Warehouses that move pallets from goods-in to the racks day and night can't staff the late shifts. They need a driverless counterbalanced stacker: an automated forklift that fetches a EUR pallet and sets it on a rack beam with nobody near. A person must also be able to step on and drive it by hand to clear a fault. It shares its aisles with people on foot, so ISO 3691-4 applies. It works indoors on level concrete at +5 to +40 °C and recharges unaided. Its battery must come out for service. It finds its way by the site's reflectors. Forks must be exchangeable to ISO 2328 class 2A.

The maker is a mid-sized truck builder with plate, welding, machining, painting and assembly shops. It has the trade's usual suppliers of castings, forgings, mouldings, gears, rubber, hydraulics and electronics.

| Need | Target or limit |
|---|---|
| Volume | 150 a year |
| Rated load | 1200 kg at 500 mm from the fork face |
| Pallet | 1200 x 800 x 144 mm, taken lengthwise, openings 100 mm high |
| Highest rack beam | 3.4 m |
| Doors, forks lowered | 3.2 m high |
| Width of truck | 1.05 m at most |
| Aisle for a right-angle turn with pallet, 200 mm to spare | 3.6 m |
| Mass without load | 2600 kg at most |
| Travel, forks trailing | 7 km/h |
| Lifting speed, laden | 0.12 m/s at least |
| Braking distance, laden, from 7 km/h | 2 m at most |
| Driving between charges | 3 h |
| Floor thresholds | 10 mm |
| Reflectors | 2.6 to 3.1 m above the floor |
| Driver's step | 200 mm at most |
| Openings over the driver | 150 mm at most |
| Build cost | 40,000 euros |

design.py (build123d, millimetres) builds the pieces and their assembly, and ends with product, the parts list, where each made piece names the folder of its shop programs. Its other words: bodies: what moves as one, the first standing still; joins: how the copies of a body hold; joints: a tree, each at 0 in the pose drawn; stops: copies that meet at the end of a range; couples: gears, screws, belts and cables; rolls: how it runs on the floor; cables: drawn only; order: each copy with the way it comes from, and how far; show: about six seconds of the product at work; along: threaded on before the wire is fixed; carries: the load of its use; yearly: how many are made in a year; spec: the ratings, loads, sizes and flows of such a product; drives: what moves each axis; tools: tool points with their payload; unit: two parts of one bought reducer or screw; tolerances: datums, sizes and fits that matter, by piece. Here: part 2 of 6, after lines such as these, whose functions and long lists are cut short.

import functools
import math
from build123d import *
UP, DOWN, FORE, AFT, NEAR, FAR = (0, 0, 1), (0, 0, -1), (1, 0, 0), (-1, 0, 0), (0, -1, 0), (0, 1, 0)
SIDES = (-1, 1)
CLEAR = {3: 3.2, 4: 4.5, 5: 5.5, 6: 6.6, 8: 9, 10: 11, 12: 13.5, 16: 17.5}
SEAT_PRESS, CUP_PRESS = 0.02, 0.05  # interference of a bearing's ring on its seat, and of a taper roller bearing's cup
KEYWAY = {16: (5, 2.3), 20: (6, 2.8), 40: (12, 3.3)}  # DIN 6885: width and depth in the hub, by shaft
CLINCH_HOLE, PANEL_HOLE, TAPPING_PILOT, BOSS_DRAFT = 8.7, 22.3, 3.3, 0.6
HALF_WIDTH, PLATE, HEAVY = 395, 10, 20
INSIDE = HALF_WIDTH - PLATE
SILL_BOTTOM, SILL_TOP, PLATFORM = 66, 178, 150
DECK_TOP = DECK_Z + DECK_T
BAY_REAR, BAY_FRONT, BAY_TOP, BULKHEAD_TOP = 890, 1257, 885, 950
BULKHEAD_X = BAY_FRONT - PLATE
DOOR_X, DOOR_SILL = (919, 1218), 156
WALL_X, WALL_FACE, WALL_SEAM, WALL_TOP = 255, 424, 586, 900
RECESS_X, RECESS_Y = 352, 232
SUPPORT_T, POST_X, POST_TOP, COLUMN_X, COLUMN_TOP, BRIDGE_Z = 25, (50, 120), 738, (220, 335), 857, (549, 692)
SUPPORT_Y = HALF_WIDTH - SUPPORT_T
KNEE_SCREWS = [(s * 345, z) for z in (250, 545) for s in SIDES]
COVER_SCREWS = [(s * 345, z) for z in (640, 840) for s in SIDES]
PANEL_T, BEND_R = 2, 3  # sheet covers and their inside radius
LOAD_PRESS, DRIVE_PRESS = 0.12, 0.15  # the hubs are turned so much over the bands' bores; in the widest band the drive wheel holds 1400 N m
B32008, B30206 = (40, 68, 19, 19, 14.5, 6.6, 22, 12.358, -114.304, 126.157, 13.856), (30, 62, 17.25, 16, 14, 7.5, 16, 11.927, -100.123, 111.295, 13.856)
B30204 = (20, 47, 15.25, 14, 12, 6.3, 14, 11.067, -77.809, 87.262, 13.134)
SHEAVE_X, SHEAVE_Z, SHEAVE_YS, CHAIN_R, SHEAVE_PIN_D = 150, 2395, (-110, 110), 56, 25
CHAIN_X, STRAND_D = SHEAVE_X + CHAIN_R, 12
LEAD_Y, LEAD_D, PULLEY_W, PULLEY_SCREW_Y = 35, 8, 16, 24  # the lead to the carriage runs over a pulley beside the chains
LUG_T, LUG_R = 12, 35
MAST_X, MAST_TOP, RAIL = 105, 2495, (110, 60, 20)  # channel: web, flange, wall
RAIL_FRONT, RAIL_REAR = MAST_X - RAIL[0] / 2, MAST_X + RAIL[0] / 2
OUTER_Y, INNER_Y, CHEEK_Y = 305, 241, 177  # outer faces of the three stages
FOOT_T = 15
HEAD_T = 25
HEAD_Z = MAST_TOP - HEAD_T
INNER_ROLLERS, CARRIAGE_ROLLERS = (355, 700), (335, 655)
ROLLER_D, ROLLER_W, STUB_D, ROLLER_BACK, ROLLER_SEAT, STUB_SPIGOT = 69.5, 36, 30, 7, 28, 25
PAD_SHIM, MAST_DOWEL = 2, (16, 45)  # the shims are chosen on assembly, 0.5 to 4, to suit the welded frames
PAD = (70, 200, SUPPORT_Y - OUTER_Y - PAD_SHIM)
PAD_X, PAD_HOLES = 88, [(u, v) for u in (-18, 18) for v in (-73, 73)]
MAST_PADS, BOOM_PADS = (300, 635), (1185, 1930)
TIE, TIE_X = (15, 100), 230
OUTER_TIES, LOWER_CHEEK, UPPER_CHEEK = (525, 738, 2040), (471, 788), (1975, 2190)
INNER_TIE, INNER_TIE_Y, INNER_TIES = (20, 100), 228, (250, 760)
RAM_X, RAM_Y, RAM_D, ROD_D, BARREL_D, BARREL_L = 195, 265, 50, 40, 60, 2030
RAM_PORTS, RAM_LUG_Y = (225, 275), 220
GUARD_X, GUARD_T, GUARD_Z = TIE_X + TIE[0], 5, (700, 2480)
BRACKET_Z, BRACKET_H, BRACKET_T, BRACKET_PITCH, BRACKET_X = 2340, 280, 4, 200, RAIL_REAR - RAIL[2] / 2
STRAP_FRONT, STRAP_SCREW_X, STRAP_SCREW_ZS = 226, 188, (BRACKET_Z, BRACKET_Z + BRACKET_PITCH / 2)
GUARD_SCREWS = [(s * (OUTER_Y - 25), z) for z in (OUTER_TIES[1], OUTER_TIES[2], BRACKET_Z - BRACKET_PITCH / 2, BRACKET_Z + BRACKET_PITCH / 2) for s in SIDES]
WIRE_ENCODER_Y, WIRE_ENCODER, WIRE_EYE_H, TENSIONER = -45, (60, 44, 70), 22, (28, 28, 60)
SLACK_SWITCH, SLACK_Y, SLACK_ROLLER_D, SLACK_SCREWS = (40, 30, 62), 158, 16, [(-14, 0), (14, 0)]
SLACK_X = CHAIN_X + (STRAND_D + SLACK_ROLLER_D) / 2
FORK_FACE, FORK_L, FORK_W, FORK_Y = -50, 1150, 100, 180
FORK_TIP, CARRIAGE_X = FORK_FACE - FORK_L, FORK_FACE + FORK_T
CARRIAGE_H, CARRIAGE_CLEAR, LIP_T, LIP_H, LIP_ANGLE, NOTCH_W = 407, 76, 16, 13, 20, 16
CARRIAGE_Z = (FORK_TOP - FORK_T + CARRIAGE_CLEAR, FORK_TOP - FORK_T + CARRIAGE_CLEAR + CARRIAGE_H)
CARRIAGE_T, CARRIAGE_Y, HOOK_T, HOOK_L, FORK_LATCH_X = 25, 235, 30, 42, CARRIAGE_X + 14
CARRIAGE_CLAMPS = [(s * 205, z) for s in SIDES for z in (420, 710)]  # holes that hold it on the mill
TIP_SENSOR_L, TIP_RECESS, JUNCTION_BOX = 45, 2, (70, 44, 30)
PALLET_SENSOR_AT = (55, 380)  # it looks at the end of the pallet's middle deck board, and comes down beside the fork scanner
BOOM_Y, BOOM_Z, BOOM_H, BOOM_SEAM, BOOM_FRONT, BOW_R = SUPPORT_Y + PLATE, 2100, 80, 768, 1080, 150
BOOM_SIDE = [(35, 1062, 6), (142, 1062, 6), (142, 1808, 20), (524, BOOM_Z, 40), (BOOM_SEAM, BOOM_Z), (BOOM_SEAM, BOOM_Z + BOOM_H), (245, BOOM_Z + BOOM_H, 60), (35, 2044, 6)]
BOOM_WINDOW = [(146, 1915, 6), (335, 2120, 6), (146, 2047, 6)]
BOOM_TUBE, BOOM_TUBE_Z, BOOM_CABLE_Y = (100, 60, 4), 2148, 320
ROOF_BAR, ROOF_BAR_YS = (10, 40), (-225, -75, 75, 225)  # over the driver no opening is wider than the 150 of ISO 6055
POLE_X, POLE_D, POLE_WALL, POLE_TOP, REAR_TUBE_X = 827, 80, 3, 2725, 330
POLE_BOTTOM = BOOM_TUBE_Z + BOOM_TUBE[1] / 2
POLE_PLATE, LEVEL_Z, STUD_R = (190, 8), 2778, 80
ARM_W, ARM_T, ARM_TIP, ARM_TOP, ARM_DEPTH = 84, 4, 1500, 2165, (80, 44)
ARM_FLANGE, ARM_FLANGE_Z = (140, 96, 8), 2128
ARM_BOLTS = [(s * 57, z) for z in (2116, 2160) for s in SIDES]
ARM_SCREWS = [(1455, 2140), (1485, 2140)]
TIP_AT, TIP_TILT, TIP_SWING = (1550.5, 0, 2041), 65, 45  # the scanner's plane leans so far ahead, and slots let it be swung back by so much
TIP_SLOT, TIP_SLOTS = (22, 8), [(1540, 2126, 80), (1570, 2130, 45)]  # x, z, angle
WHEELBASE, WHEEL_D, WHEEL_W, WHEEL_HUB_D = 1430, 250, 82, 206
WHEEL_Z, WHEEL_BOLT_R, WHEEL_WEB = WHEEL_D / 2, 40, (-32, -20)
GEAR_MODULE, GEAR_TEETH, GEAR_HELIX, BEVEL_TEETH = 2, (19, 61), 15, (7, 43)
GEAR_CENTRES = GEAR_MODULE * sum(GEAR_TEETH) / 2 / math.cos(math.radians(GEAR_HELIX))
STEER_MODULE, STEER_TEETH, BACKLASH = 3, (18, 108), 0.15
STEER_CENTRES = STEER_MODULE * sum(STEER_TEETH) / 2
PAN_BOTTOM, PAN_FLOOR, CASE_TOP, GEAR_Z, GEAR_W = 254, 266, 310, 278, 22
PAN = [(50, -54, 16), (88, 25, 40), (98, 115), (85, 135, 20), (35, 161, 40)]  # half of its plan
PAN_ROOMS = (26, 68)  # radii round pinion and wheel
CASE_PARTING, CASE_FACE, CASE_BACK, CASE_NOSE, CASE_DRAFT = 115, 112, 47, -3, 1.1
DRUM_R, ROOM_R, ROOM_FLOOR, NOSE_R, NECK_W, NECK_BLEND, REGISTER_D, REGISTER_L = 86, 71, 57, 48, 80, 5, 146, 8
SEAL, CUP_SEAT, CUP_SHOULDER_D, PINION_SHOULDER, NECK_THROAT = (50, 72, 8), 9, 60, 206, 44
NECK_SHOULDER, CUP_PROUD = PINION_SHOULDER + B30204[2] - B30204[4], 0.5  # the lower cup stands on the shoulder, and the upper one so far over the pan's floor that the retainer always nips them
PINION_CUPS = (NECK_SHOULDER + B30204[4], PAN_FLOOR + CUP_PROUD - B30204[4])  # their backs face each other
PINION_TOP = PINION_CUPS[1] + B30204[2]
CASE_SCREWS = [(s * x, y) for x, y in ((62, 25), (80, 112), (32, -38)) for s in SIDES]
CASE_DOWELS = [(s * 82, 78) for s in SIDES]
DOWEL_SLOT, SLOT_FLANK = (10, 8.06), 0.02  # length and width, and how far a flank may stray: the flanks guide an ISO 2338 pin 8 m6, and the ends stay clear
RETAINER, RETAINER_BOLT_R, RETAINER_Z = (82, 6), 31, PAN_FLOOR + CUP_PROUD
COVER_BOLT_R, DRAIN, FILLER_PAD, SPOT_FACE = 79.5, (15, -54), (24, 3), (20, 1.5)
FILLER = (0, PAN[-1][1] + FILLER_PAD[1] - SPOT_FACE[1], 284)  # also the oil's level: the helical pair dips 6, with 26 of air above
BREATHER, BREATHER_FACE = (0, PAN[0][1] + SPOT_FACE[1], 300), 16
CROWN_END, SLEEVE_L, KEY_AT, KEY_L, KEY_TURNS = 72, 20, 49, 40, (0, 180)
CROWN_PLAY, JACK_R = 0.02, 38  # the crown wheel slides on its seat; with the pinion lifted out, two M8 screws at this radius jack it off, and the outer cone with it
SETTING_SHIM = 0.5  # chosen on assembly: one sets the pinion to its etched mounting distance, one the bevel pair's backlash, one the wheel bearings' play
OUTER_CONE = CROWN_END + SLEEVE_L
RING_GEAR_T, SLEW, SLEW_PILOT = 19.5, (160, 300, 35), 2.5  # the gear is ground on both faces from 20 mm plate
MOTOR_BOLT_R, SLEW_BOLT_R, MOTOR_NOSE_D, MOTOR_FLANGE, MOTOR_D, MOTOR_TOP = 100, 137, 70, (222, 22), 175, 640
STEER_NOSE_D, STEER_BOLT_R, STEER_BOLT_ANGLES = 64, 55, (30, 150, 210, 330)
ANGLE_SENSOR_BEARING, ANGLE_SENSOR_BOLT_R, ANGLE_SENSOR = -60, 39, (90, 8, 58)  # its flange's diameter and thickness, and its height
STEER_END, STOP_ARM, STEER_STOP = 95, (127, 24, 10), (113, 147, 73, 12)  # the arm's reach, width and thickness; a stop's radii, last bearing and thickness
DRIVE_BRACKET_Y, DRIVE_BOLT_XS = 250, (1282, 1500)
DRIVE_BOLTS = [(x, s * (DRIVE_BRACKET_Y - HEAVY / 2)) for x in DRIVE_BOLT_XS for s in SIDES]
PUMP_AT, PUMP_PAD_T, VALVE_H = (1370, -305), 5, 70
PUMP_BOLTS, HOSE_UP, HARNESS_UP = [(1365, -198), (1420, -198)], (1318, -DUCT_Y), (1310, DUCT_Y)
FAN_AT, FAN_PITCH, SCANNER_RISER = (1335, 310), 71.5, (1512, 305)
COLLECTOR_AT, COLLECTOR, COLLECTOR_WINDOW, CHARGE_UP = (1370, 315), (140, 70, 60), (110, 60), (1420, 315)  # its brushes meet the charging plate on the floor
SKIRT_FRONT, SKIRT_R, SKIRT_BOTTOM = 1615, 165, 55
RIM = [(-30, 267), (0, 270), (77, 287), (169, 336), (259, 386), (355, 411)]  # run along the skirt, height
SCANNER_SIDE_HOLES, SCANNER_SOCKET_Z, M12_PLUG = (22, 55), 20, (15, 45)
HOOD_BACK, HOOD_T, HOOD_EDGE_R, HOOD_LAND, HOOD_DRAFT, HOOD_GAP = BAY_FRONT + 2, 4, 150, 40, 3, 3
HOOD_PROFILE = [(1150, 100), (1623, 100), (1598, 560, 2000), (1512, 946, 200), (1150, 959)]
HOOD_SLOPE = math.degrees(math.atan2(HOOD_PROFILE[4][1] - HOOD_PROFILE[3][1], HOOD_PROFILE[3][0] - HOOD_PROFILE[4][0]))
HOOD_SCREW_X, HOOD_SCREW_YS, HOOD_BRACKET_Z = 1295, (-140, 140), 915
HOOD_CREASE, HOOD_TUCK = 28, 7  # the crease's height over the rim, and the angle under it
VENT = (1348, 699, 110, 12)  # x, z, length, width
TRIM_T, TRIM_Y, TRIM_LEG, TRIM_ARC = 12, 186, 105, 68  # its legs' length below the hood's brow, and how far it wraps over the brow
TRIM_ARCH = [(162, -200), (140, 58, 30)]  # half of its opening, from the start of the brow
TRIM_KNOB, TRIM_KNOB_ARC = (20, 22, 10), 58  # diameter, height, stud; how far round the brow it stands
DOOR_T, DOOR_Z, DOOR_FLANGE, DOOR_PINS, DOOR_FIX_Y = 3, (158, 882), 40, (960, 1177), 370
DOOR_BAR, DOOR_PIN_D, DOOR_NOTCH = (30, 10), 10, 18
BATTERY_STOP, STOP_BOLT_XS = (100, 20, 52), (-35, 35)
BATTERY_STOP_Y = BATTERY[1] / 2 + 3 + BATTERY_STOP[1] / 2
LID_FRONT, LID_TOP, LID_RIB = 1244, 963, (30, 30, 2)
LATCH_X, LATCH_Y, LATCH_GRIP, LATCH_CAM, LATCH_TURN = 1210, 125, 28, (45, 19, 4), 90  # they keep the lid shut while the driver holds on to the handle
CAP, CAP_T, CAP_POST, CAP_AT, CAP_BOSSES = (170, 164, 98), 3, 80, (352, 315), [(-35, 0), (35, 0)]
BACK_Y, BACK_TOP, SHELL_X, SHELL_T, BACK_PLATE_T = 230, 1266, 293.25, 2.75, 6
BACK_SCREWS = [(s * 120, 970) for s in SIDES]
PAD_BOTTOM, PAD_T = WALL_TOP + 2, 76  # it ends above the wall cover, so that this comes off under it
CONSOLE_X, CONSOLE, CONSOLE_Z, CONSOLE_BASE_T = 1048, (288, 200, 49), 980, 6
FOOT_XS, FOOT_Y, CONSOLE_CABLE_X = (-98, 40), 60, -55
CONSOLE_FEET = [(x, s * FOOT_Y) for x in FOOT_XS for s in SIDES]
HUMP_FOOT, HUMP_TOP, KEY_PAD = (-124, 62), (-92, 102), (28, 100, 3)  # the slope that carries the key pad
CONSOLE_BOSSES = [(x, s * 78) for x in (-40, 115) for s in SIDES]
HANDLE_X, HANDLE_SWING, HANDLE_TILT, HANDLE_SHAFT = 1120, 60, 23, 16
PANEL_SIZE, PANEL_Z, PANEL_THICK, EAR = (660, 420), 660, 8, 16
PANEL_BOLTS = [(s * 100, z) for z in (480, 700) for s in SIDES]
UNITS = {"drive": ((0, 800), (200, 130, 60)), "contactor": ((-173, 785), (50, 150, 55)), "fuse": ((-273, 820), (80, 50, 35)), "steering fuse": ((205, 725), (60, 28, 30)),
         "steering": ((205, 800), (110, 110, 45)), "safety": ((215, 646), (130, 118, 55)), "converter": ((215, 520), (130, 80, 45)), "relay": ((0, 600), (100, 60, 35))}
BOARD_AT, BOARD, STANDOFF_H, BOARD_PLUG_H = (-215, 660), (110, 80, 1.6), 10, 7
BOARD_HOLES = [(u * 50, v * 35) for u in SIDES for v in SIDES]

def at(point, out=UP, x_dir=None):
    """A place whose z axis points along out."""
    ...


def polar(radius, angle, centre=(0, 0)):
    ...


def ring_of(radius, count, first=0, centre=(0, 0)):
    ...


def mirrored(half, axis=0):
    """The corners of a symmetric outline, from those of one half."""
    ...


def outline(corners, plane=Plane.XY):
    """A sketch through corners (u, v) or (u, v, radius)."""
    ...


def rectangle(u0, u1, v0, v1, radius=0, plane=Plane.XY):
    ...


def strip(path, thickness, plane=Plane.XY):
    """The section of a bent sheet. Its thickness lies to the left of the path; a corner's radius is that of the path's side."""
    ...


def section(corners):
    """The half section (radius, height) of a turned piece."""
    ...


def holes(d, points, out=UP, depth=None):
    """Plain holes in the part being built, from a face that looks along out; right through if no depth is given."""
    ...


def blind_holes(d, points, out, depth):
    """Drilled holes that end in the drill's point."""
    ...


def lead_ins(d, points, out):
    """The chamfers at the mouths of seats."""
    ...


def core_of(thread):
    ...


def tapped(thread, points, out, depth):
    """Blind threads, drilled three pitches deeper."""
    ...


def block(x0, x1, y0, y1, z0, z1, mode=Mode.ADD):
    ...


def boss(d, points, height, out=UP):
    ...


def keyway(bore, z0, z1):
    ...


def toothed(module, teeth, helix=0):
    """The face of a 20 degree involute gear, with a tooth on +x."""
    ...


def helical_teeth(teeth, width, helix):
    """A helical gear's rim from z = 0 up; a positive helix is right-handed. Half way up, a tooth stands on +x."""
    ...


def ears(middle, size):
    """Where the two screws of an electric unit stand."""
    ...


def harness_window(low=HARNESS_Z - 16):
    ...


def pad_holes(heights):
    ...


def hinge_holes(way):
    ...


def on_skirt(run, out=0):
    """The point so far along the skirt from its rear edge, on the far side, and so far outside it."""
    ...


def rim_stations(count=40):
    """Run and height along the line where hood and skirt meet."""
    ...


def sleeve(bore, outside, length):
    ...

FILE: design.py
def make_pad_shim():
    width, height, _ = PAD
    with BuildPart() as shim:
        extrude(rectangle(-width / 2, width / 2, -height / 2, height / 2, 3), PAD_SHIM)
        holes(CLEAR[10], PAD_HOLES)
        holes(CLEAR[MAST_DOWEL[0]], [(0, 0)])
    return shim.part


def make_mast_foot():
    inner = OUTER_Y - RAIL[1]
    with BuildPart() as plate:
        extrude(outline([(RAIL_FRONT, inner), (RAIL_REAR + 10, inner), (RAIL_REAR + 28, inner - 18), (TIE_X, inner - 18, 5), (TIE_X, OUTER_Y + 8, 5), (RAIL_FRONT, OUTER_Y + 8, 5)]), FOOT_T)
        holes(20.2, [(RAM_X, RAM_Y)])  # takes the ram's spigot
    return plate.part


def tie_cheek(low, high):
    with BuildPart() as plate:
        extrude(rectangle(PAD_X + PAD[0] / 2 + 9, GUARD_X, low, high, 5), PLATE)
    return plate.part


def make_lower_cheek():
    return tie_cheek(*LOWER_CHEEK)


def make_upper_cheek():
    return tie_cheek(*UPPER_CHEEK)


def make_outer_tie():
    with BuildPart() as bar:
        block(-OUTER_Y, OUTER_Y, -TIE[1] / 2, TIE[1] / 2, 0, TIE[0])
        holes(6, [(y, 0) for y, _ in GUARD_SCREWS[:2]])
        holes(CLEAR[10], [(s * RAM_LUG_Y, 0) for s in SIDES])
    return bar.part


SLACK_SCREW_POINTS = [(SLACK_X, s * SLACK_Y + u) for s in SIDES for u, _ in SLACK_SCREWS]
SHELF_SCREWS = [(CHAIN_X, y) for middle, size in ((WIRE_ENCODER_Y, WIRE_ENCODER), (LEAD_Y, TENSIONER)) for y, _ in ears((middle, 0), size)]
BOX_SCREWS = [y for y, _ in ears((LEAD_Y, 0), JUNCTION_BOX)]
PULLEY_SCREWS = [(SHEAVE_X, LEAD_Y + s * PULLEY_SCREW_Y) for s in SIDES]


def make_anchor_shelf():
    with BuildPart() as plate:
        extrude(rectangle(RAIL_REAR + INNER_TIE[0] + 7, GUARD_X, -190, 190, 5), HEAVY)
        holes(CLEAR[16], [(CHAIN_X, y) for y in SHEAVE_YS + (WIRE_ENCODER_Y, LEAD_Y)])
        holes(CLEAR[12], [(SLACK_X, s * SLACK_Y) for s in SIDES])
        holes(CLEAR[5], SLACK_SCREW_POINTS)
        holes(5, SHELF_SCREWS)
    return plate.part


def make_inner_tie():
    with BuildPart() as bar:
        block(-INNER_TIE_Y, INNER_TIE_Y, -INNER_TIE[1] / 2, INNER_TIE[1] / 2, 0, INNER_TIE[0])
    return bar.part


def make_head_plate():
    with BuildPart() as plate:
        extrude(outline(mirrored([(RAIL_FRONT, INNER_Y, 5), (RAIL_REAR + 7, INNER_Y), (RAIL_REAR + 7, OUTER_Y - 12, 10), (TIE_X - 2, OUTER_Y - 12, 10)], 1)), HEAD_T)
        holes(CLEAR[12], [(RAM_X, s * RAM_Y) for s in SIDES])
        holes(8, PULLEY_SCREWS)
        holes(6, [(CHAIN_X, WIRE_ENCODER_Y)])
    return plate.part


def make_sheave_lug():
    low = SHEAVE_Z - LUG_R
    with BuildPart() as plate:
        extrude(outline([(SHEAVE_X - LUG_R, low, LUG_R - 5), (SHEAVE_X + LUG_R, low, LUG_R - 5), (SHEAVE_X + LUG_R, HEAD_Z), (SHEAVE_X - LUG_R, HEAD_Z)]), LUG_T)
        holes(SHEAVE_PIN_D, [(SHEAVE_X, SHEAVE_Z)])
    return plate.part


def make_bracket_strap():
    with BuildPart() as plate:
        extrude(rectangle(BRACKET_X - 14, STRAP_FRONT, BRACKET_Z - BRACKET_H / 2, BRACKET_Z + BRACKET_H / 2, 12), BRACKET_T)
        holes(CLEAR[8], [(BRACKET_X, BRACKET_Z + s * BRACKET_PITCH / 2) for s in SIDES])
        holes(CLEAR[6], [(STRAP_SCREW_X, z) for z in STRAP_SCREW_ZS])
    return plate.part


def make_guard_bracket():
    """Turned over, it serves the other side."""
    with BuildPart() as bracket:
        extrude(strip([(GUARD_X, -48), (GUARD_X, 0, 2 * BRACKET_T), (STRAP_SCREW_X - 16, 0)], BRACKET_T), BRACKET_H / 2, both=True)
        holes(CLINCH_HOLE, [(STRAP_SCREW_X, 0, k * BRACKET_PITCH / 2) for k in (-1, 0, 1)], FAR, BRACKET_T)
        holes(CLINCH_HOLE, [(GUARD_X, GUARD_SCREWS[1][0] - OUTER_Y, s * BRACKET_PITCH / 2) for s in SIDES], FORE, BRACKET_T)
    return bracket.part


def make_mast_guard():
    with BuildPart() as pane:
        extrude(rectangle(2 - OUTER_Y, OUTER_Y - 2, *GUARD_Z, 15), GUARD_T)
        holes(8, GUARD_SCREWS)
        holes(30, [(s * RAM_LUG_Y, OUTER_TIES[2]) for s in SIDES])
        extrude(harness_window(GUARD_Z[0] - 20), GUARD_T, mode=Mode.SUBTRACT)  # open below, so that the pane lifts off over the leads
    return pane.part


# ================================================================ carriage and forks
LIP_SLOPE = math.tan(math.radians(LIP_ANGLE))
LIP_RUN = (CARRIAGE_T - LIP_T) / LIP_SLOPE


def carriage_blank():
    low, high = CARRIAGE_Z
    with BuildPart() as plate:
        extrude(rectangle(-CARRIAGE_Y, CARRIAGE_Y, low, high, 5), CARRIAGE_T)
        extrude(rectangle(-140, 140, 470, 710, 30), CARRIAGE_T, mode=Mode.SUBTRACT)
        for s in SIDES:
            extrude(rectangle(s * FORK_Y - NOTCH_W / 2, s * FORK_Y + NOTCH_W / 2, high - LIP_H, high + LIP_H, 1), CARRIAGE_T, mode=Mode.SUBTRACT)
        holes(18, [PALLET_SENSOR_AT])
        holes(9, CARRIAGE_CLAMPS)
    return plate.part


def make_carriage_plate():
    with BuildPart() as plate:
        add(carriage_blank())
        for edge, way in zip(CARRIAGE_Z, (1, -1)):
            extrude(outline([(edge, LIP_T), (edge + way * LIP_RUN, CARRIAGE_T), (edge, CARRIAGE_T)][::way], Plane.YZ), CARRIAGE_Y, both=True, mode=Mode.SUBTRACT)
    return plate.part


def make_carriage_cheek():
    back, low, high, over_hook = CARRIAGE_X + CARRIAGE_T, CARRIAGE_ROLLERS[0] - 35, CARRIAGE_ROLLERS[1] + 35, CARRIAGE_Z[0] + 29
    with BuildPart() as plate:
        extrude(outline([(back, over_hook), (42, over_hook, 8), (66, low, 15), (MAST_X + 42, low, 20), (MAST_X + 42, high, 20), (back, high)]), HEAVY)
        holes(STUB_SPIGOT, [(MAST_X, z) for z in CARRIAGE_ROLLERS])
    return plate.part


def make_anchor_bar():
    with BuildPart() as bar:
        block(-30, 30, HEAVY - CHEEK_Y, CHEEK_Y - HEAVY, 0, HEAVY)
        holes(CLEAR[16], [(0, y) for y in SHEAVE_YS + (LEAD_Y,)])
        holes(5, [(0, y) for y in BOX_SCREWS])
    return bar.part


# ================================================================ boom
def make_boom_side():
    with BuildPart() as plate:
        extrude(outline(BOOM_SIDE), PLATE)
        extrude(outline(BOOM_WINDOW), PLATE, mode=Mode.SUBTRACT)
        holes(CLEAR[10], pad_holes(BOOM_PADS))
        with BuildSketch():
            with Locations(*[(PAD_X, BOOM_PADS[0] + s * 104) for s in SIDES]):
                SlotOverall(54, 12)
        extrude(amount=PLATE, mode=Mode.SUBTRACT)
    return plate.part


def make_boom_bow():
    with BuildPart() as bow:
        extrude(strip(mirrored([(BOOM_SEAM, -BOOM_Y), (BOOM_FRONT, -BOOM_Y, BOW_R)], 1), PLATE, Plane.XY.offset(BOOM_Z)), BOOM_H)
        holes(8, [(BOOM_FRONT, y, z) for y, z in ARM_BOLTS], FORE, PLATE)
        holes(20, [(BOOM_FRONT, 0, BOOM_TUBE_Z - 4)], FORE, PLATE)
    return bow.part


def box_tube(width, height, wall, length):
    """A hollow section along y."""
    with BuildPart() as tube:
        with BuildSketch(Plane.XZ):
            RectangleRounded(width, height, 2 * wall)
            RectangleRounded(width - 2 * wall, height - 2 * wall, wall, mode=Mode.SUBTRACT)
        extrude(amount=length / 2, both=True)
    return tube.part


def make_boom_tube():
    width, height, wall = BOOM_TUBE
    with BuildPart() as tube:
        add(box_tube(width, height, wall, 2 * SUPPORT_Y))
        holes(25, [(0, 0, height / 2)], UP, wall)
        holes(25, [(-width / 2, BOOM_CABLE_Y, 0)], AFT, wall)
        holes(25, [(width / 2, 0, 0)], FORE, wall)
    return tube.part


def make_roof_bar():
    with BuildPart() as bar:
        Box(POLE_X - REAR_TUBE_X - BOOM_TUBE[0], *ROOF_BAR)
    return bar.part


def make_front_roof_bar():
    with BuildPart() as bar:
        Box(ROOF_BAR[0], 2 * SUPPORT_Y, ROOF_BAR[1])
    return bar.part


def make_pole():
    with BuildPart() as tube:
        boss(POLE_D, [(0, 0)], POLE_TOP - POLE_BOTTOM)
        holes(POLE_D - 2 * POLE_WALL, [(0, 0)])
    return tube.part


def pole_disc():
    with BuildPart() as plate:
        boss(POLE_PLATE[0], [(0, 0)], POLE_PLATE[1])
        holes(36, [(0, 0)])
    return plate.part


def make_pole_plate():
    with BuildPart() as plate:
        add(pole_disc())
        holes(8, ring_of(STUD_R, 3))
    return plate.part


def make_levelling_plate():
    with BuildPart() as plate:
        add(pole_disc())
        holes(CLEAR[8], ring_of(STUD_R, 3))
        holes(CLEAR[6], ring_of(34, 3, 60))
    return plate.part


def make_boom_arm():
    root = BOOM_FRONT + ARM_FLANGE[2]
    with BuildPart() as arm:
        extrude(strip(mirrored([(ARM_W / 2, ARM_TOP - ARM_DEPTH[0]), (ARM_W / 2, ARM_TOP, 2 * ARM_T)]), ARM_T, Plane.YZ.offset(root)), ARM_TIP - root)
        extrude(outline([(root, ARM_TOP - ARM_DEPTH[0]), (ARM_TIP, ARM_TOP - ARM_DEPTH[0]), (ARM_TIP, ARM_TOP - ARM_DEPTH[1])], Plane.XZ), ARM_W, both=True, mode=Mode.SUBTRACT)
        holes(CLINCH_HOLE, [(x, 0, z) for x, z in ARM_SCREWS], FAR)
    return arm.part


def make_arm_flange():
    width, height, thickness = ARM_FLANGE
    with BuildPart() as plate:
        extrude(rectangle(-width / 2, width / 2, ARM_FLANGE_Z - height / 2, ARM_FLANGE_Z + height / 2, 10), thickness)
        holes(CLEAR[8], ARM_BOLTS)
        holes(20, [(0, BOOM_TUBE_Z - 4)])
    return plate.part


TIP_SCANNER = Location(TIP_AT) * Location((0, 0, 0), (0, 90 - TIP_TILT, 0))
TIP_SCREWS = [(p.X, p.Z) for p in ((TIP_SCANNER * Location((0, 0, z))).position for z in SCANNER_SIDE_HOLES)]


def make_tip_cheek():
    with BuildPart() as plate:
        extrude(outline([(1440, 2124, 8), (1488, 2118, 10), (1512, 2020, 8), (1600, 2050, 8), (1606, 2125, 10), (1560, 2162, 15), (1440, 2157, 8)]), ARM_T)
        holes(CLEAR[6], ARM_SCREWS + TIP_SCREWS[1:])
        with BuildSketch():
            with BuildLine():  # the scanner swings about its front screws, and its rear ones clamp it
                swing = CenterArc(TIP_SCREWS[1], SCANNER_SIDE_HOLES[1] - SCANNER_SIDE_HOLES[0], 180 + TIP_TILT - TIP_SWING, TIP_SWING)
            SlotArc(swing, CLEAR[6])
            with Locations(*[Location((x, z), angle) for x, z, angle in TIP_SLOTS]):
                SlotOverall(*TIP_SLOT)
        extrude(amount=ARM_T, mode=Mode.SUBTRACT)
    return plate.part


# ================================================================ drive unit
def along_axle(y):
    """In the drive unit: a place on the wheel's axle, with z across the truck."""
    return at((0, y, WHEEL_Z), FAR, UP)


def case_core(print_length=0):
    """The room of the crown wheel, and the print by which its core hangs in the mould."""
    rim = ROOM_R + 0.5
    beyond = [(rim - 0.05 * print_length, CASE_PARTING + print_length)] * bool(print_length)
    with BuildPart() as core:
        revolve(outline([(0, ROOM_FLOOR), (rim - 1.1, ROOM_FLOOR, 3), (rim, CASE_PARTING), *beyond, (0, CASE_PARTING + print_length)], Plane.XY.offset(WHEEL_Z)), Axis((0, 0, WHEEL_Z), FAR))
    return core.part

def case_casting(stock=0):
    """The gear case as cast, parted behind its cover's face; stock is what the machined faces get."""
    lean = lambda y: abs(CASE_PARTING - y) * math.tan(math.radians(CASE_DRAFT))
    ends = (PAN[0][1], CASE_PARTING, PAN[-1][1])
    top = [(y, CASE_TOP + (stock + lean(ends[0]) - lean(y) if stock else 0)) for y in reversed(ends)]
    nose, blended = CASE_NOSE - stock, (CASE_BACK - NECK_BLEND - 2, CASE_PARTING)
    with BuildPart() as neck:  # wide enough to stand under the pan's walls, so that the wheel's loads go straight into them
        extrude(outline(mirrored([(NECK_W - lean(CASE_BACK), CASE_BACK, 6), (NECK_W, CASE_PARTING)]), Plane.XY.offset(WHEEL_Z)), PAN_FLOOR - WHEEL_Z)
        extrude(outline([(y, PAN_BOTTOM + lean(y)) for y in blended] + [(y, PAN_FLOOR) for y in blended[::-1]], Plane.YZ), NECK_W + NECK_BLEND + 2, both=True)
        fillet([e for e in neck.edges() if abs(e.center().Z - PAN_BOTTOM) < 2 and abs(e.center().X) < NECK_W and CASE_BACK - 1 < e.center().Y < CASE_PARTING - 1], NECK_BLEND)
        front, reach = CASE_PARTING + NECK_BLEND + 1, NECK_BLEND + 1
        extrude(outline([(CASE_PARTING - 1, PAN_BOTTOM - reach), (CASE_PARTING, PAN_BOTTOM - reach), (CASE_PARTING, PAN_BOTTOM, NECK_BLEND), (front, PAN_BOTTOM + lean(front)), (front, PAN_FLOOR),
                         (CASE_PARTING - 1, PAN_FLOOR)], Plane.YZ), NECK_W - 1, both=True)
    with BuildPart() as case:
        extrude(outline(mirrored(PAN), Plane.XY.offset(PAN_BOTTOM - 10)), 90)
        extrude(outline([(y, PAN_BOTTOM + lean(y)) for y in ends] + top, Plane.YZ), 120, both=True, mode=Mode.INTERSECT)
        add(neck.part)
        on_axle = Plane((0, 0, WHEEL_Z), x_dir=FORE, z_dir=UP)
        revolve(outline([(0, nose), (NOSE_R - 3, nose), (NOSE_R, CASE_BACK, 4), (DRUM_R - lean(CASE_BACK), CASE_BACK, 6), (DRUM_R, CASE_PARTING), (0, CASE_PARTING)], on_axle), Axis((0, 0, WHEEL_Z), FAR))
        with Locations(at((0, PAN[-1][1], FILLER[2]), FAR)):
            Cone(FILLER_PAD[0] / 2 + 1, FILLER_PAD[0] / 2, FILLER_PAD[1], align=(Align.CENTER, Align.CENTER, Align.MIN))
        add(case_core(), mode=Mode.SUBTRACT)
    return case.part


RETAINERS = ring_of(RETAINER_BOLT_R, 4, 45, (0, GEAR_CENTRES))


def make_gear_case():
    with BuildPart() as case:
        add(case_casting())
        face, nose = (0, CASE_PARTING, WHEEL_Z), (0, CASE_NOSE, WHEEL_Z)
        holes(2 * DRUM_R + 8, [face], FAR, CASE_PARTING - CASE_FACE)
        holes(REGISTER_D, [face], FAR, CASE_PARTING - CASE_FACE + REGISTER_L)
        holes(B32008[1] - CUP_PRESS, [face], FAR, CASE_PARTING - CUP_SEAT)
        holes(CUP_SHOULDER_D, [nose], NEAR, 20)
        holes(SEAL[1], [nose], NEAR, SEAL[2] + 0.5)
        tapped(6, [(x, CASE_FACE, WHEEL_Z + z) for x, z in ring_of(COVER_BOLT_R, 6)], FAR, 14)
        for y, r in zip((0, GEAR_CENTRES), PAN_ROOMS):
            holes(2 * r, [(0, y, CASE_TOP)], UP, CASE_TOP - PAN_FLOOR)
        holes(B30204[1], [(0, GEAR_CENTRES, PAN_FLOOR)], UP, PAN_FLOOR - NECK_SHOULDER)
        holes(NECK_THROAT, [(0, GEAR_CENTRES, NECK_SHOULDER)], UP, 25)
        tapped(10, [(*p, CASE_TOP) for p in CASE_SCREWS], UP, 20)
        blind_holes(8, [(*p, CASE_TOP) for p in CASE_DOWELS], UP, 12)
        tapped(6, [(*p, PAN_FLOOR) for p in RETAINERS], UP, 12)
        holes(SPOT_FACE[0], [Vector(FILLER) + Vector(FAR) * SPOT_FACE[1]], FAR, SPOT_FACE[1])
        tapped(10, [FILLER], FAR, 14)
        holes(BREATHER_FACE, [(0, PAN[0][1], BREATHER[2])], NEAR, SPOT_FACE[1])
        holes(8, [BREATHER], NEAR, 12)
        holes(core_of(8), [BREATHER], NEAR, -BREATHER[1])
        lead_ins(REGISTER_D, [(0, CASE_FACE, WHEEL_Z)], FAR)
        lead_ins(B32008[1] - CUP_PRESS, [(0, ROOM_FLOOR, WHEEL_Z)], FAR)
        lead_ins(SEAL[1], [nose], NEAR)
        lead_ins(B30204[1], [(0, GEAR_CENTRES, PAN_FLOOR)], UP)
    return case.part


CUP_R, CUP_FLOOR, SPIGOT_R, CAST_STOCK = B30206[1] / 2, OUTER_CONE + B30206[2] + SETTING_SHIM - CASE_FACE, REGISTER_D / 2 - 0.03, 2.5


def cover_casting():
    """Parted along the outer face of its flange."""
    s = CAST_STOCK
    return turned([(0, 18), (34, 18), (42 - s, 10 + s), (DRUM_R + s + 0.5, 10 + s), (DRUM_R + s, -s, 2), (SPIGOT_R + s + 0.2, -s, 2), (SPIGOT_R + s, -7.5), (38.5, -7.5, 3), (38 - 0.5 * s / 8.5, -16 - s),
                   (CUP_R - s - 0.5, -16 - s), (CUP_R - 4, CUP_FLOOR), (CUP_R - 4.5, 11, 3), (0, 11)])


def make_case_cover():
    with BuildPart() as cover:  # the groove takes an O-ring 140 x 3
        revolve(section([(0, 18), (34, 18), (42, 10), (DRUM_R - 1, 10), (DRUM_R, 9), (DRUM_R, 0), (SPIGOT_R, 0), (SPIGOT_R, -1.5), (70.6, -1.5), (70.6, -5.5), (SPIGOT_R, -5.5), (SPIGOT_R, -7),
                         (SPIGOT_R - 0.5, -7.5), (38.5, -7.5, 3), (38, -16), (CUP_R + 0.5, -16), (CUP_R, -15.5), (CUP_R, CUP_FLOOR), (CUP_R - 4, CUP_FLOOR), (CUP_R - 4.5, 11, 3), (0, 11)]), Axis.Z)
        holes(CLEAR[6], ring_of(COVER_BOLT_R, 6, 90))
        holes(10, [DRAIN[::-1]])
    return cover.part


SHAFT_END, CONE_END = OUTER_CONE + B30206[3] - 0.5, CUP_SEAT + B32008[2]
SHAFT_SEATS = [(SEAL[0], CUP_SEAT), (B32008[0] + SEAT_PRESS, CONE_END), (B32008[0] - CROWN_PLAY, CROWN_END - 0.5), (B30206[0] + SEAT_PRESS, SHAFT_END)]  # diameter, and where it ends


def wheel_shaft_blank(stock=0):
    """The turned shaft; stock is what the four ground seats keep until they are hardened."""
    face, lead, (land, seat, slip, end) = WHEEL_WEB[1], 1 + stock, (d / 2 + stock for d, _ in SHAFT_SEATS)
    with BuildPart() as shaft:
        revolve(section([(0, -30), (24, -30), (24.97, -29), (24.97, face), (52, face), (52, -6), (land, -6), (land, CUP_SEAT - 2 - 2 * stock), (land - lead, CUP_SEAT), (seat, CUP_SEAT), (seat, CONE_END - 0.5),
                         (slip, CONE_END), (slip, CROWN_END - 0.5 - lead), (slip - lead, CROWN_END - 0.5), (end, CROWN_END - 0.5), (end, SHAFT_END - lead), (end - lead, SHAFT_END), (0, SHAFT_END)]), Axis.Z)
        tapped(12, [(0, 0, SHAFT_END)], UP, 24)
    return shaft.part


def key_seat(length, width):
    with BuildSketch(Plane.YZ.offset(B32008[0] / 2 - 5)) as seat:
        with Locations((0, KEY_AT)):
            SlotOverall(length, width, rotation=90)
    return seat.sketch


def make_wheel_shaft():
    with BuildPart() as shaft:
        add(wheel_shaft_blank())
        holes(12, [(*p, WHEEL_WEB[1]) for p in ring_of(WHEEL_BOLT_R, 5)], DOWN, 14)
        for turn in KEY_TURNS:
            extrude(key_seat(KEY_L, KEYWAY[40][0]).rotate(Axis.Z, turn), 8, mode=Mode.SUBTRACT)
    return shaft.part


def make_crown_sleeve():
    return sleeve(B30206[0] + 0.2, 44, SLEEVE_L)


def make_pinion_sleeve():
    """Between the cones; it is lapped on assembly until the pair has no play."""
    return sleeve(B30204[0] + 0.2, 27, PINION_TOP - PINION_SHOULDER - 2 * B30204[3])


def make_cup_spacer():
    return sleeve(38, B30204[1] - 0.2, PINION_CUPS[1] - PINION_CUPS[0])


def make_bearing_retainer():
    with BuildPart() as plate:
        boss(RETAINER[0], [(0, 0)], RETAINER[1])
        holes(NECK_THROAT, [(0, 0)])
        holes(CLEAR[6], ring_of(RETAINER_BOLT_R, 4, 45))
    return plate.part


def make_end_washer():
    return sleeve(CLEAR[6], 28, 4)


HUB_R, HUB_RIM_R, HUB_PAD_R, HUB_BORE_R = (WHEEL_HUB_D + DRIVE_PRESS) / 2, WHEEL_HUB_D / 2 - 11, 56, 25


def wheel_hub_casting():
    """Parted in the middle of its web."""
    s, half, (low, high) = CAST_STOCK, WHEEL_W / 2 + CAST_STOCK, WHEEL_WEB
    middle = (low + high) / 2
    return turned([(HUB_R + s, -half), (HUB_R + s + 1.5, middle), (HUB_R + s, half), (HUB_RIM_R + 0.1, half), (HUB_RIM_R - 2, high - 1, 6), (HUB_PAD_R + 1, high - 1), (HUB_PAD_R - s, high + s),
                   (HUB_BORE_R - s, high + s), (HUB_BORE_R - s - 0.5, middle), (HUB_BORE_R - s, low - s), (HUB_PAD_R - s, low - s), (HUB_PAD_R + 1, low + 1), (HUB_RIM_R - 8, low + 1), (HUB_RIM_R + s, -half)])


def make_wheel_hub():
    half, (low, high) = WHEEL_W / 2, WHEEL_WEB
    with BuildPart() as hub:
        revolve(section([(HUB_R, -half), (HUB_R, half), (HUB_RIM_R, half), (HUB_RIM_R - 2, high - 1, 6), (HUB_PAD_R + 1, high - 1), (HUB_PAD_R, high), (HUB_BORE_R + 0.5, high), (HUB_BORE_R, high - 0.5),
                         (HUB_BORE_R, low), (HUB_PAD_R, low), (HUB_PAD_R + 1, low + 1), (HUB_RIM_R - 8, low + 1), (HUB_RIM_R, -half)]), Axis.Z)
        holes(CLEAR[12], ring_of(WHEEL_BOLT_R, 5))
    return hub.part


def make_motor_pinion():
    with BuildPart() as gear:
        add(helical_teeth(GEAR_TEETH[0], GEAR_W + 2, GEAR_HELIX))
        holes(16, [(0, 0)])
        keyway(16, 0, GEAR_W + 2)
    return gear.part


def make_helical_wheel():
    hub = GEAR_Z - PINION_TOP
    with BuildPart() as gear:
        add(helical_teeth(GEAR_TEETH[1], GEAR_W, -GEAR_HELIX))
        boss(28, [(0, 0)], hub, DOWN)
        holes(16, [(0, 0)])
        keyway(16, -hub, GEAR_W)
    return gear.part


def make_steering_pinion():
    with BuildPart() as gear:
        extrude(toothed(STEER_MODULE, STEER_TEETH[0]), RING_GEAR_T)
        holes(20, [(0, 0)])
        keyway(20, 0, RING_GEAR_T)
    return gear.part


def make_ring_gear():
    """The steering gear, which is also the lid of the gear case."""
    with BuildPart() as gear:
        extrude(toothed(STEER_MODULE, STEER_TEETH[1]), RING_GEAR_T)
        holes(MOTOR_NOSE_D, [(0, 0)])
        lead_ins(MOTOR_NOSE_D, [(0, 0, RING_GEAR_T)], UP)
        holes(10, MOTOR_BOLTS)
        holes(8, CASE_DOWELS[:1])
        with BuildSketch():  # the first dowel locates the gear; the second only clocks it, in a slot that points at the first
            with Locations(CASE_DOWELS[1]):
                SlotOverall(*DOWEL_SLOT)
        extrude(amount=RING_GEAR_T, mode=Mode.SUBTRACT)
        holes(CLEAR[10], CASE_SCREWS)
        holes(18, [(*p, RING_GEAR_T) for p in CASE_SCREWS], UP, 11)
    return gear.part


STEER_AT, ANGLE_SENSOR_AT = (WHEELBASE, STEER_CENTRES), polar(STEER_CENTRES, ANGLE_SENSOR_BEARING, (WHEELBASE, 0))
STEER_BOLTS = [polar(STEER_BOLT_R, angle, STEER_AT) for angle in STEER_BOLT_ANGLES]
ANGLE_SENSOR_BOLTS = ring_of(ANGLE_SENSOR_BOLT_R, 3, ANGLE_SENSOR_BEARING, ANGLE_SENSOR_AT)
MOTOR_BOLTS, SLEW_BOLTS = ring_of(MOTOR_BOLT_R, 6, 30), ring_of(SLEW_BOLT_R, 8, 22.5)
SLEW_DOWEL_AT = (WHEELBASE + SLEW_BOLT_R, 0)
FAN_SCREWS = [(FAN_AT[0] + s * FAN_PITCH / 2, FAN_AT[1] + s * FAN_PITCH / 2) for s in SIDES]


def make_stop_arm():
    """It lies on the traction motor's flange under three of its screws; its nose points to the near side."""
    reach, width, thickness = STOP_ARM
    with BuildPart() as arm:
        with BuildSketch():
            Circle(MOTOR_FLANGE[0] / 2)
            Polygon((0, 0), polar(400, 202), polar(400, 338), align=None, mode=Mode.INTERSECT)
            add(rectangle(-width / 2, width / 2, -reach, -MOTOR_BOLT_R, 2))
            Circle(MOTOR_D / 2 + 1, mode=Mode.SUBTRACT)
        extrude(amount=thickness)
        holes(CLEAR[10], MOTOR_BOLTS[3:])
    return arm.part


def make_steering_stop():
    """It lies on the drive plate under two of the slewing ring's screws; turned over, it stops the other way."""
    inner, outer, last, thickness = STEER_STOP
    flank = polar(STOP_ARM[1] / 2, STEER_END)
    with BuildPart() as stop:
        with BuildSketch() as plan:
            Circle(outer)
            Circle(inner, mode=Mode.SUBTRACT)
            Polygon(flank, polar(400, STEER_END - 90, flank), polar(400, last), polar(inner / 2, last), align=None, mode=Mode.INTERSECT)
            fillet(plan.vertices().sort_by(Axis.Y)[-2:], 5)
        extrude(amount=thickness)
        holes(CLEAR[10], SLEW_BOLTS[:2])
    return stop.part


def drive_plate_blank():
    rear, edge, front, notch = BAY_FRONT + 2, INSIDE - 10, SKIRT_FRONT - 20, -DRIVE_BRACKET_Y - 4
    with BuildPart() as plate:
        extrude(outline(mirrored([(rear, edge, 5), (front, edge, 145)], 1)), HEAVY)
        extrude(rectangle(BULKHEAD_X, 1478, -HALF_WIDTH, notch, 5), HEAVY, mode=Mode.SUBTRACT)  # the oil tank hangs here
        holes(MOTOR_FLANGE[0] + 14, [(WHEELBASE, 0)])
        holes(CLEAR[10], [(WHEELBASE + x, y) for x, y in SLEW_BOLTS])
        holes(STEER_NOSE_D, [STEER_AT, ANGLE_SENSOR_AT])
        holes(8, STEER_BOLTS + PUMP_BOLTS)
        holes(5, ANGLE_SENSOR_BOLTS)
        holes(CLEAR[12], DRIVE_BOLTS)
        holes(36, [HOSE_UP, HARNESS_UP, CHARGE_UP])
        holes(22, [(SCANNER_RISER[0], s * SCANNER_RISER[1]) for s in SIDES])
        holes(76, [FAN_AT])
        holes(4, FAN_SCREWS)
    return plate.part


def make_drive_plate():
    with BuildPart() as plate:
        add(drive_plate_blank())
        holes(SLEW[1], [(WHEELBASE, 0)], DOWN, SLEW_PILOT)  # seats and centres the slewing ring
        lead_ins(SLEW[1], [(WHEELBASE, 0)], DOWN)
        with BuildSketch():  # the ring's dowel only clocks it, in a slot that points at the steering axis
            with Locations(SLEW_DOWEL_AT):
                SlotOverall(*DOWEL_SLOT)
        extrude(amount=HEAVY, mode=Mode.SUBTRACT)
        lead_ins(STEER_NOSE_D, on_level(HEAVY, [STEER_AT, ANGLE_SENSOR_AT]), UP)
    return plate.part


def make_pump_pad():
    with BuildPart() as pad:
        extrude(rectangle(1345, 1440, -DRIVE_BRACKET_Y, -182, 5), PUMP_PAD_T)
        holes(12.5, PUMP_BOLTS)  # steel spacers in these take the screws' pull
    return pad.part


def make_controller_panel():
    width, height = PANEL_SIZE
    with BuildPart() as plate:
        extrude(rectangle(-width / 2, width / 2, PANEL_Z - height / 2, PANEL_Z + height / 2, 15), PANEL_THICK)
        holes(CLEAR[8], PANEL_BOLTS)
        holes(5, [p for unit in UNITS.values() for p in ears(*unit)])
        holes(3, [(BOARD_AT[0] + u, BOARD_AT[1] + v) for u, v in BOARD_HOLES])
    return plate.part


def make_signal_board():
    with BuildPart() as board:
        with BuildSketch():
            RectangleRounded(BOARD[0], BOARD[1], 3)
        extrude(amount=BOARD[2])
        holes(CLEAR[3], BOARD_HOLES)
    return board.part


# ================================================================ covers
def tuck_section(skin, run, z, s):
    """Under a crease that follows its rim, the hood leans inward: what that takes off the skin at one place."""
    (x0, y0), (x1, y1) = on_skirt(run, -60), on_skirt(run)
    out = Vector(x1 - x0, s * (y1 - y0)).normalized()
    on_skin = lambda height: max((p for p, _ in skin.find_intersection_points(Axis((x0, s * y0, height), out))), key=out.dot)
    top, foot = (on_skin(z + HOOD_CREASE + rise) + out * rise * math.tan(math.radians(HOOD_TUCK)) for rise in (10, -HOOD_CREASE - 10))
    return Face(Wire.make_polygon([top, foot, (foot.X, foot.Y, 90), Vector(foot.X, foot.Y, 90) + out * 45, top + out * 45]))


@functools.cache
def hood_body(inset=0, lean=0):
    """The hood's skin as a solid, run out to the rear and downward; inset makes it smaller all round, and lean gives the land at its rear edge the draft that a tool needs."""
    land = lambda x: HALF_WIDTH - 1 - inset - (x - HOOD_BACK - HOOD_LAND / 2) * math.tan(math.radians(lean))
    half = lambda x: HALF_WIDTH - 1 - inset - (x - HOOD_BACK - HOOD_LAND) * math.tan(math.radians(HOOD_DRAFT))
    with BuildPart() as body:
        with BuildSketch(Plane.XZ):
            add(outline(HOOD_PROFILE))
            if inset:
                offset(amount=-inset, kind=Kind.INTERSECTION)
        extrude(amount=450, both=True)
        extrude(outline(mirrored([(1100, half(1100)), (1700, half(1700))], 1)), 1100, mode=Mode.INTERSECT)
        flanks = [e for e in body.edges() if abs(e.center().Y) > 300 and e.center().X > 1200 and e.center().Z > 200]
        fillet(flanks, HOOD_EDGE_R - inset)
        extrude(outline(mirrored([(1100, land(1100)), (1700, land(1700))], 1)), 1100, mode=Mode.INTERSECT)
        stations = [(-80, RIM[0][1])] + rim_stations()[:41:4] + rim_stations()[42::3]
        loft([tuck_section(body.part, run, z, s) for s in SIDES for run, z in stations[::-s]], mode=Mode.SUBTRACT)
    return body.part


def on_hood(x, y, inset=0):
    """A place on the hood's flat top."""
    x0, z0 = HOOD_PROFILE[-1]
    return Location((x, y, z0 - (x - x0) * math.tan(math.radians(HOOD_SLOPE))), (0, HOOD_SLOPE, 0)) * Location((0, 0, -inset))


RIM_TOP = RIM[-1][1] + HOOD_GAP


def below_hood():
    """What is cut away under the rim, seen from the side."""
    line = [(on_skirt(run, -12)[0], z + HOOD_GAP) for run, z in rim_stations() if run <= RIM[-1][0] + 1]
    with BuildSketch(Plane.XZ) as sketch:
        with BuildLine():
            Spline(*line, tangents=[(1, 0.06), (1, 0)])
            Polyline(line[-1], (1700, RIM_TOP), (1700, 0), (line[0][0], 0), line[0])
        make_face()
    return sketch.sketch


def vent_slot():
    with BuildSketch(Plane.XZ) as sketch:
        with Locations(VENT[:2]):
            SlotOverall(*VENT[2:])
    return sketch.sketch


def make_hood():
    with BuildPart() as hood:
        add(hood_body())
        add(hood_body(HOOD_T), mode=Mode.SUBTRACT)
        block(HOOD_BACK, 1700, -450, 450, RIM[0][1], 1000, Mode.INTERSECT)
        extrude(below_hood(), 450, both=True, mode=Mode.SUBTRACT)
        extrude(vent_slot(), 450, both=True, mode=Mode.SUBTRACT)
        holes(8, [on_hood(HOOD_SCREW_X, y, -2).position for y in HOOD_SCREW_YS], UP, 10)
    return hood.part


BROW_R = HOOD_PROFILE[3][2]
HOOD_RISE, HOOD_RUN = ((Vector(b[:2]) - Vector(a[:2])).normalized() for a, b in zip(HOOD_PROFILE[2:], HOOD_PROFILE[3:]))
BROW_START = Vector(HOOD_PROFILE[3][:2]) - HOOD_RISE * BROW_R * math.tan(math.radians(HOOD_RISE.get_angle(HOOD_RUN)) / 2)


def on_trim(arc):
    """A place on the middle of the hood's trim, so far round the brow."""
    out = HOOD_RISE.rotate(Axis.Z, arc - 90)
    point = BROW_START + HOOD_RISE.rotate(Axis.Z, 90) * BROW_R + out * (BROW_R + TRIM_T)
    return at((point.X, 0, point.Y), (out.X, 0, out.Y))


def make_hood_trim():
    rise, start, knob = HOOD_RISE, BROW_START, on_trim(TRIM_KNOB_ARC)
    reach = BROW_R * math.tan(math.radians(TRIM_ARC) / 2)
    corner = start + rise * reach
    path = [corner + rise.rotate(Axis.Z, TRIM_ARC) * (reach + 2), corner, start - rise * TRIM_LEG]
    outward = Vector(rise.Y, 0, -rise.X).rotate(Axis.Y, -10)
    edge = Plane.XZ.offset(TRIM_Y) * FilletPolyline(*path, radius=BROW_R).wire()
    arch = extrude(outline(mirrored(TRIM_ARCH), Plane((start.X, 0, start.Y), x_dir=FAR, z_dir=outward)), 50, both=True)
    with BuildPart() as trim:
        thicken(Shell.extrude(edge, (0, 2 * TRIM_Y, 0)).cut(arch).faces(), TRIM_T, normal_override=outward)
        holes(6, [knob.position], knob.z_axis.direction)
    return trim.part


def make_trim_knob():
    d, height, stud = TRIM_KNOB
    return turned(shank(6, stud) + [(0.3 * d, 0), (0.3 * d, height / 2), (d / 2, height / 2 + 2), (d / 2, height, 4), (0, height)])


def make_hood_bracket():
    rear, front = on_hood(BAY_FRONT, 0, HOOD_T).position, on_hood(HOOD_SCREW_X + 20, 0, HOOD_T).position
    with BuildPart() as bracket:
        extrude(strip([(front.X, front.Z), (BAY_FRONT, rear.Z, 2 * DOOR_T + 1), (BAY_FRONT, HOOD_BRACKET_Z - 14)], DOOR_T, Plane.XZ), 165, both=True)
        holes(CLEAR[6], [(BAY_FRONT, s * 90, HOOD_BRACKET_Z) for s in SIDES], AFT, DOOR_T)
        holes(CLINCH_HOLE, [on_hood(HOOD_SCREW_X, y, HOOD_T - 1).position for y in HOOD_SCREW_YS], on_hood(0, 0).z_axis.direction, 2 * DOOR_T)
    return bracket.part


def make_battery_door():
    """Drawn for the far side, about the middle of the opening."""
    half, (low, high), inner, r = (DOOR_X[1] - DOOR_X[0]) / 2 - 3, DOOR_Z, HALF_WIDTH - DOOR_FLANGE, 2 * DOOR_T + 1
    with BuildPart() as door:
        extrude(strip([(inner, low), (HALF_WIDTH, low, r), (HALF_WIDTH, high, r), (inner, high)], DOOR_T, Plane.YZ), half, both=True)
        fixings = [(x - sum(DOOR_X) / 2, DOOR_FIX_Y) for x in DOOR_PINS]
        holes(CLEAR[6], [(*p, high) for p in fixings], UP, DOOR_T)
        holes(CLEAR[DOOR_PIN_D], [(*p, low) for p in fixings], DOWN, DOOR_T)
        holes(DOOR_NOTCH, [(half, HALF_WIDTH, (low + high) / 2)], FAR, DOOR_T)  # a finger draws it out here
        reach = BATTERY_STOP[0] / 2 + 5
        extrude(rectangle(-reach, reach, inner - 10, BATTERY_STOP_Y + BATTERY_STOP[1] / 2 + 3, 3, Plane.XY.offset(low)), DOOR_T, mode=Mode.SUBTRACT)  # round the battery stop
    return door.part


def make_battery_lid():
    r = BEND_R + PANEL_T + 3
    with BuildPart() as lid:
        extrude(strip(mirrored([(HALF_WIDTH, BAY_TOP), (HALF_WIDTH, LID_TOP, r)]), PANEL_T, Plane.YZ.offset(BAY_REAR)), LID_FRONT - BAY_REAR)
        block(BAY_REAR, BAY_REAR + r + 1, r - HALF_WIDTH, HALF_WIDTH - r, BAY_TOP, LID_TOP, Mode.SUBTRACT)
        extrude(strip([(BAY_REAR + 20, LID_TOP), (BAY_REAR, LID_TOP, r), (BAY_REAR, BAY_TOP + 1)], PANEL_T, Plane.XZ), HALF_WIDTH - r - PANEL_T, both=True)
        holes(CLINCH_HOLE, [(BAY_REAR, y, z) for y, z in hinge_holes(1)], AFT, PANEL_T)
        holes(CLEAR[6], [(CONSOLE_X + x, y, LID_TOP) for x, y in CONSOLE_FEET], UP, PANEL_T)
        holes(20, [(CONSOLE_X + CONSOLE_CABLE_X, 0, LID_TOP)], UP, PANEL_T)
        holes(PANEL_HOLE, [(LATCH_X, s * LATCH_Y, LID_TOP) for s in SIDES], UP, PANEL_T)
    return lid.part


def make_lid_rib():  # carries the console across to the lid's flanges
    width, height, wall = LID_RIB
    with BuildPart() as tube:
        add(box_tube(width, height, wall, 2 * (HALF_WIDTH - 9)))
        holes(CLEAR[6], [(0, s * FOOT_Y, height / 2) for s in SIDES], UP, wall)
        holes(12, [(0, s * FOOT_Y, -height / 2) for s in SIDES], DOWN, wall)
    return tube.part


def make_knee_panel():
    r, top, edge = BEND_R + PANEL_T, WALL_SEAM - 1, COLUMN_X[1] + 2
    with BuildPart() as panel:
        extrude(strip(mirrored([(edge, -HALF_WIDTH), (WALL_FACE, -HALF_WIDTH, r)], 1), PANEL_T, Plane.XY.offset(SILL_TOP + 1)), top - SILL_TOP - 1)
        block(WALL_FACE - PANEL_T, WALL_FACE, 2 - INSIDE, INSIDE - 2, DECK_TOP + 1, SILL_TOP + 1)
        block(WALL_FACE - r, WALL_FACE, -RECESS_Y - 8, RECESS_Y + 8, top - r - 2, top, Mode.SUBTRACT)
        extrude(strip([(WALL_FACE, top - 20), (WALL_FACE, top, r), (RECESS_X - 2, top)], PANEL_T, Plane.XZ), RECESS_Y + 5, both=True)
        holes(CLEAR[6], [(WALL_FACE, y, z) for y, z in KNEE_SCREWS], FORE, PANEL_T)
    return panel.part


def make_wall_cover():
    r, back = BEND_R + PANEL_T, WALL_X + 12
    half = [(back, -HALF_WIDTH), (WALL_FACE, -HALF_WIDTH, r), (WALL_FACE, -RECESS_Y, r), (RECESS_X, -RECESS_Y, BEND_R)]
    with BuildPart() as cover:
        extrude(strip(mirrored(half, 1), PANEL_T, Plane.XY.offset(WALL_SEAM + 1)), WALL_TOP - WALL_SEAM - 1)
        for s in SIDES:
            block(back, COLUMN_X[1] + 2, s * SUPPORT_Y, s * HALF_WIDTH, WALL_SEAM, COLUMN_TOP + 2, Mode.SUBTRACT)
        holes(CLEAR[6], [(WALL_FACE, y, z) for y, z in COVER_SCREWS], FORE, PANEL_T)
    return cover.part


def post(d, points, height, out=UP):
    """Moulded bosses, from their free ends to their roots."""
    with Locations(*[at(p, out) for p in points]):
        Cone(d / 2, d / 2 + height * math.tan(math.radians(BOSS_DRAFT)), height, align=(Align.CENTER, Align.CENTER, Align.MIN))


def cap_body(inset):
    length, width, height = CAP
    with BuildPart() as body:
        with BuildSketch():
            RectangleRounded(length - 2 * inset, width - 2 * inset, 26 - inset)
        extrude(amount=2.5)
        extrude(body.faces().sort_by(Axis.Z)[-1], height - 2.5 - inset, taper=6)
        fillet(body.edges().group_by(Axis.Z)[-1], 14 - inset)
    return body.part


def make_wall_cap():
    with BuildPart() as cap:
        add(cap_body(0))
        add(cap_body(CAP_T), mode=Mode.SUBTRACT)
        post(14, on_level(CAP_POST, CAP_BOSSES), CAP[2] - CAP_POST - 1)
        holes(9, on_level(CAP_POST, CAP_BOSSES), DOWN, CAP[2] - CAP_T - CAP_POST)  # for heat-set inserts M8
    return cap.part


def shell_body(inset=0):
    """The backrest's shell as a solid, run out toward the pad and downward."""
    half = lambda x: BACK_Y - inset - (RECESS_X - x) * math.tan(math.radians(4))
    with BuildPart() as body:
        with BuildSketch(Plane.XZ):
            add(outline([(SHELL_X, 800), (420, 800), (420, BACK_TOP + 8), (SHELL_X + 22, BACK_TOP - 4, 36), (SHELL_X, 1060, 600)]))
            if inset:
                offset(amount=-inset, kind=Kind.INTERSECTION)
        extrude(amount=300, both=True)
        extrude(outline(mirrored([(250, half(250)), (450, half(450))], 1)), 1400, mode=Mode.INTERSECT)
        fillet([e for e in body.edges() if abs(e.center().Y) > 150 and e.center().X < 400 and e.center().Z > 850], 28 - inset)
    return body.part


def make_backrest_shell():
    with BuildPart() as shell:
        add(shell_body())
        add(shell_body(SHELL_T), mode=Mode.SUBTRACT)
        block(250, RECESS_X - 1, -300, 300, WALL_TOP + 0.5, 1400, Mode.INTERSECT)
        holes(8, [(SHELL_X, y, z) for y, z in BACK_SCREWS], AFT, SHELL_T + 1)
    return shell.part


def make_backrest_pad():
    """Integral-skin foam; its flat back lies on z = 0."""
    half = BACK_Y - 4
    with BuildPart() as pad:
        extrude(rectangle(-half, half, PAD_BOTTOM, BACK_TOP - 2, 50), PAD_T, taper=5)
        fillet(pad.edges().group_by(Axis.Z)[-1], 32)
    return pad.part


# ================================================================ hand control
SENSOR_X, SENSOR_BOLT_R, SENSOR_D, SENSOR_H = HANDLE_X - CONSOLE_X, 18, 60, 40
SENSOR_BOLTS = ring_of(SENSOR_BOLT_R, 4, 45, (SENSOR_X, 0))

HUMP_SLOPE = (Vector(HUMP_TOP[0], 0, HUMP_TOP[1]) - Vector(HUMP_FOOT[0], 0, HUMP_FOOT[1])).normalized()
ON_HUMP = at(Vector(HUMP_FOOT[0], 0, HUMP_FOOT[1]) + HUMP_SLOPE * (KEY_PAD[0] / 2 + 2), HUMP_SLOPE.cross(Vector(FAR)), HUMP_SLOPE)


def make_console_base():
    with BuildPart() as plate:
        with BuildSketch():
            RectangleRounded(CONSOLE[0] - 9, CONSOLE[1] - 9, 22)
        extrude(amount=CONSOLE_BASE_T)
        holes(6, CONSOLE_FEET)
        holes(CLEAR[4], CONSOLE_BOSSES + SENSOR_BOLTS)
        holes(20, [(CONSOLE_CABLE_X, 0)])
    return plate.part


def make_console_foot():
    return sleeve(CLEAR[6], 22, CONSOLE_Z - LID_TOP)


def console_body(inset=0):
    length, width, height = CONSOLE
    with BuildPart() as hump:  # carries the key pad, toward the driver
        extrude(outline([(-126 + inset, 0), (-43 - inset, 0), (-45 - inset, 52 - inset / 2), (HUMP_TOP[0], HUMP_TOP[1] - 1.5 * inset, 16 - inset),
                         (HUMP_FOOT[0] + inset, HUMP_FOOT[1] - inset / 3)], Plane.XZ), 70, both=True)
        extrude(rectangle(-150, 0, inset - 66, 66 - inset), 110, taper=1.5, mode=Mode.INTERSECT)
    with BuildPart() as body:
        with BuildSketch():
            RectangleRounded(length - 2 * inset, width - 2 * inset, 26 - inset)
        extrude(amount=height - inset, taper=1.5)
        fillet(body.edges().group_by(Axis.Z)[-1], 10 - inset)
        add(hump.part)
        add(turned([(0, 0), (60 - inset, 0), (38 - inset, height + 8 - inset), (0, height + 8 - inset)]).moved(Location((SENSOR_X, 0, 0))))  # the collar under the handle
    return body.part


def console_moulding():
    with BuildPart() as cover:
        add(console_body())
        add(console_body(3), mode=Mode.SUBTRACT)
        post(8, on_level(CONSOLE_BASE_T, CONSOLE_BOSSES), CONSOLE[2] - CONSOLE_BASE_T - 1)
        holes(TAPPING_PILOT, on_level(CONSOLE_BASE_T, CONSOLE_BOSSES), DOWN, CONSOLE[2] - CONSOLE_BASE_T - 3)
        holes(CLEAR[4], on_level(CONSOLE_BASE_T, CONSOLE_BOSSES), DOWN, 20)
        holes(26, [(SENSOR_X, 0, CONSOLE[2])])
    return cover.part


def make_console():
    with BuildPart() as cover:
        add(console_moulding())
        holes(8, [ON_HUMP.position], ON_HUMP.z_axis.direction, 5)  # for the key pad's lead
    return cover.part
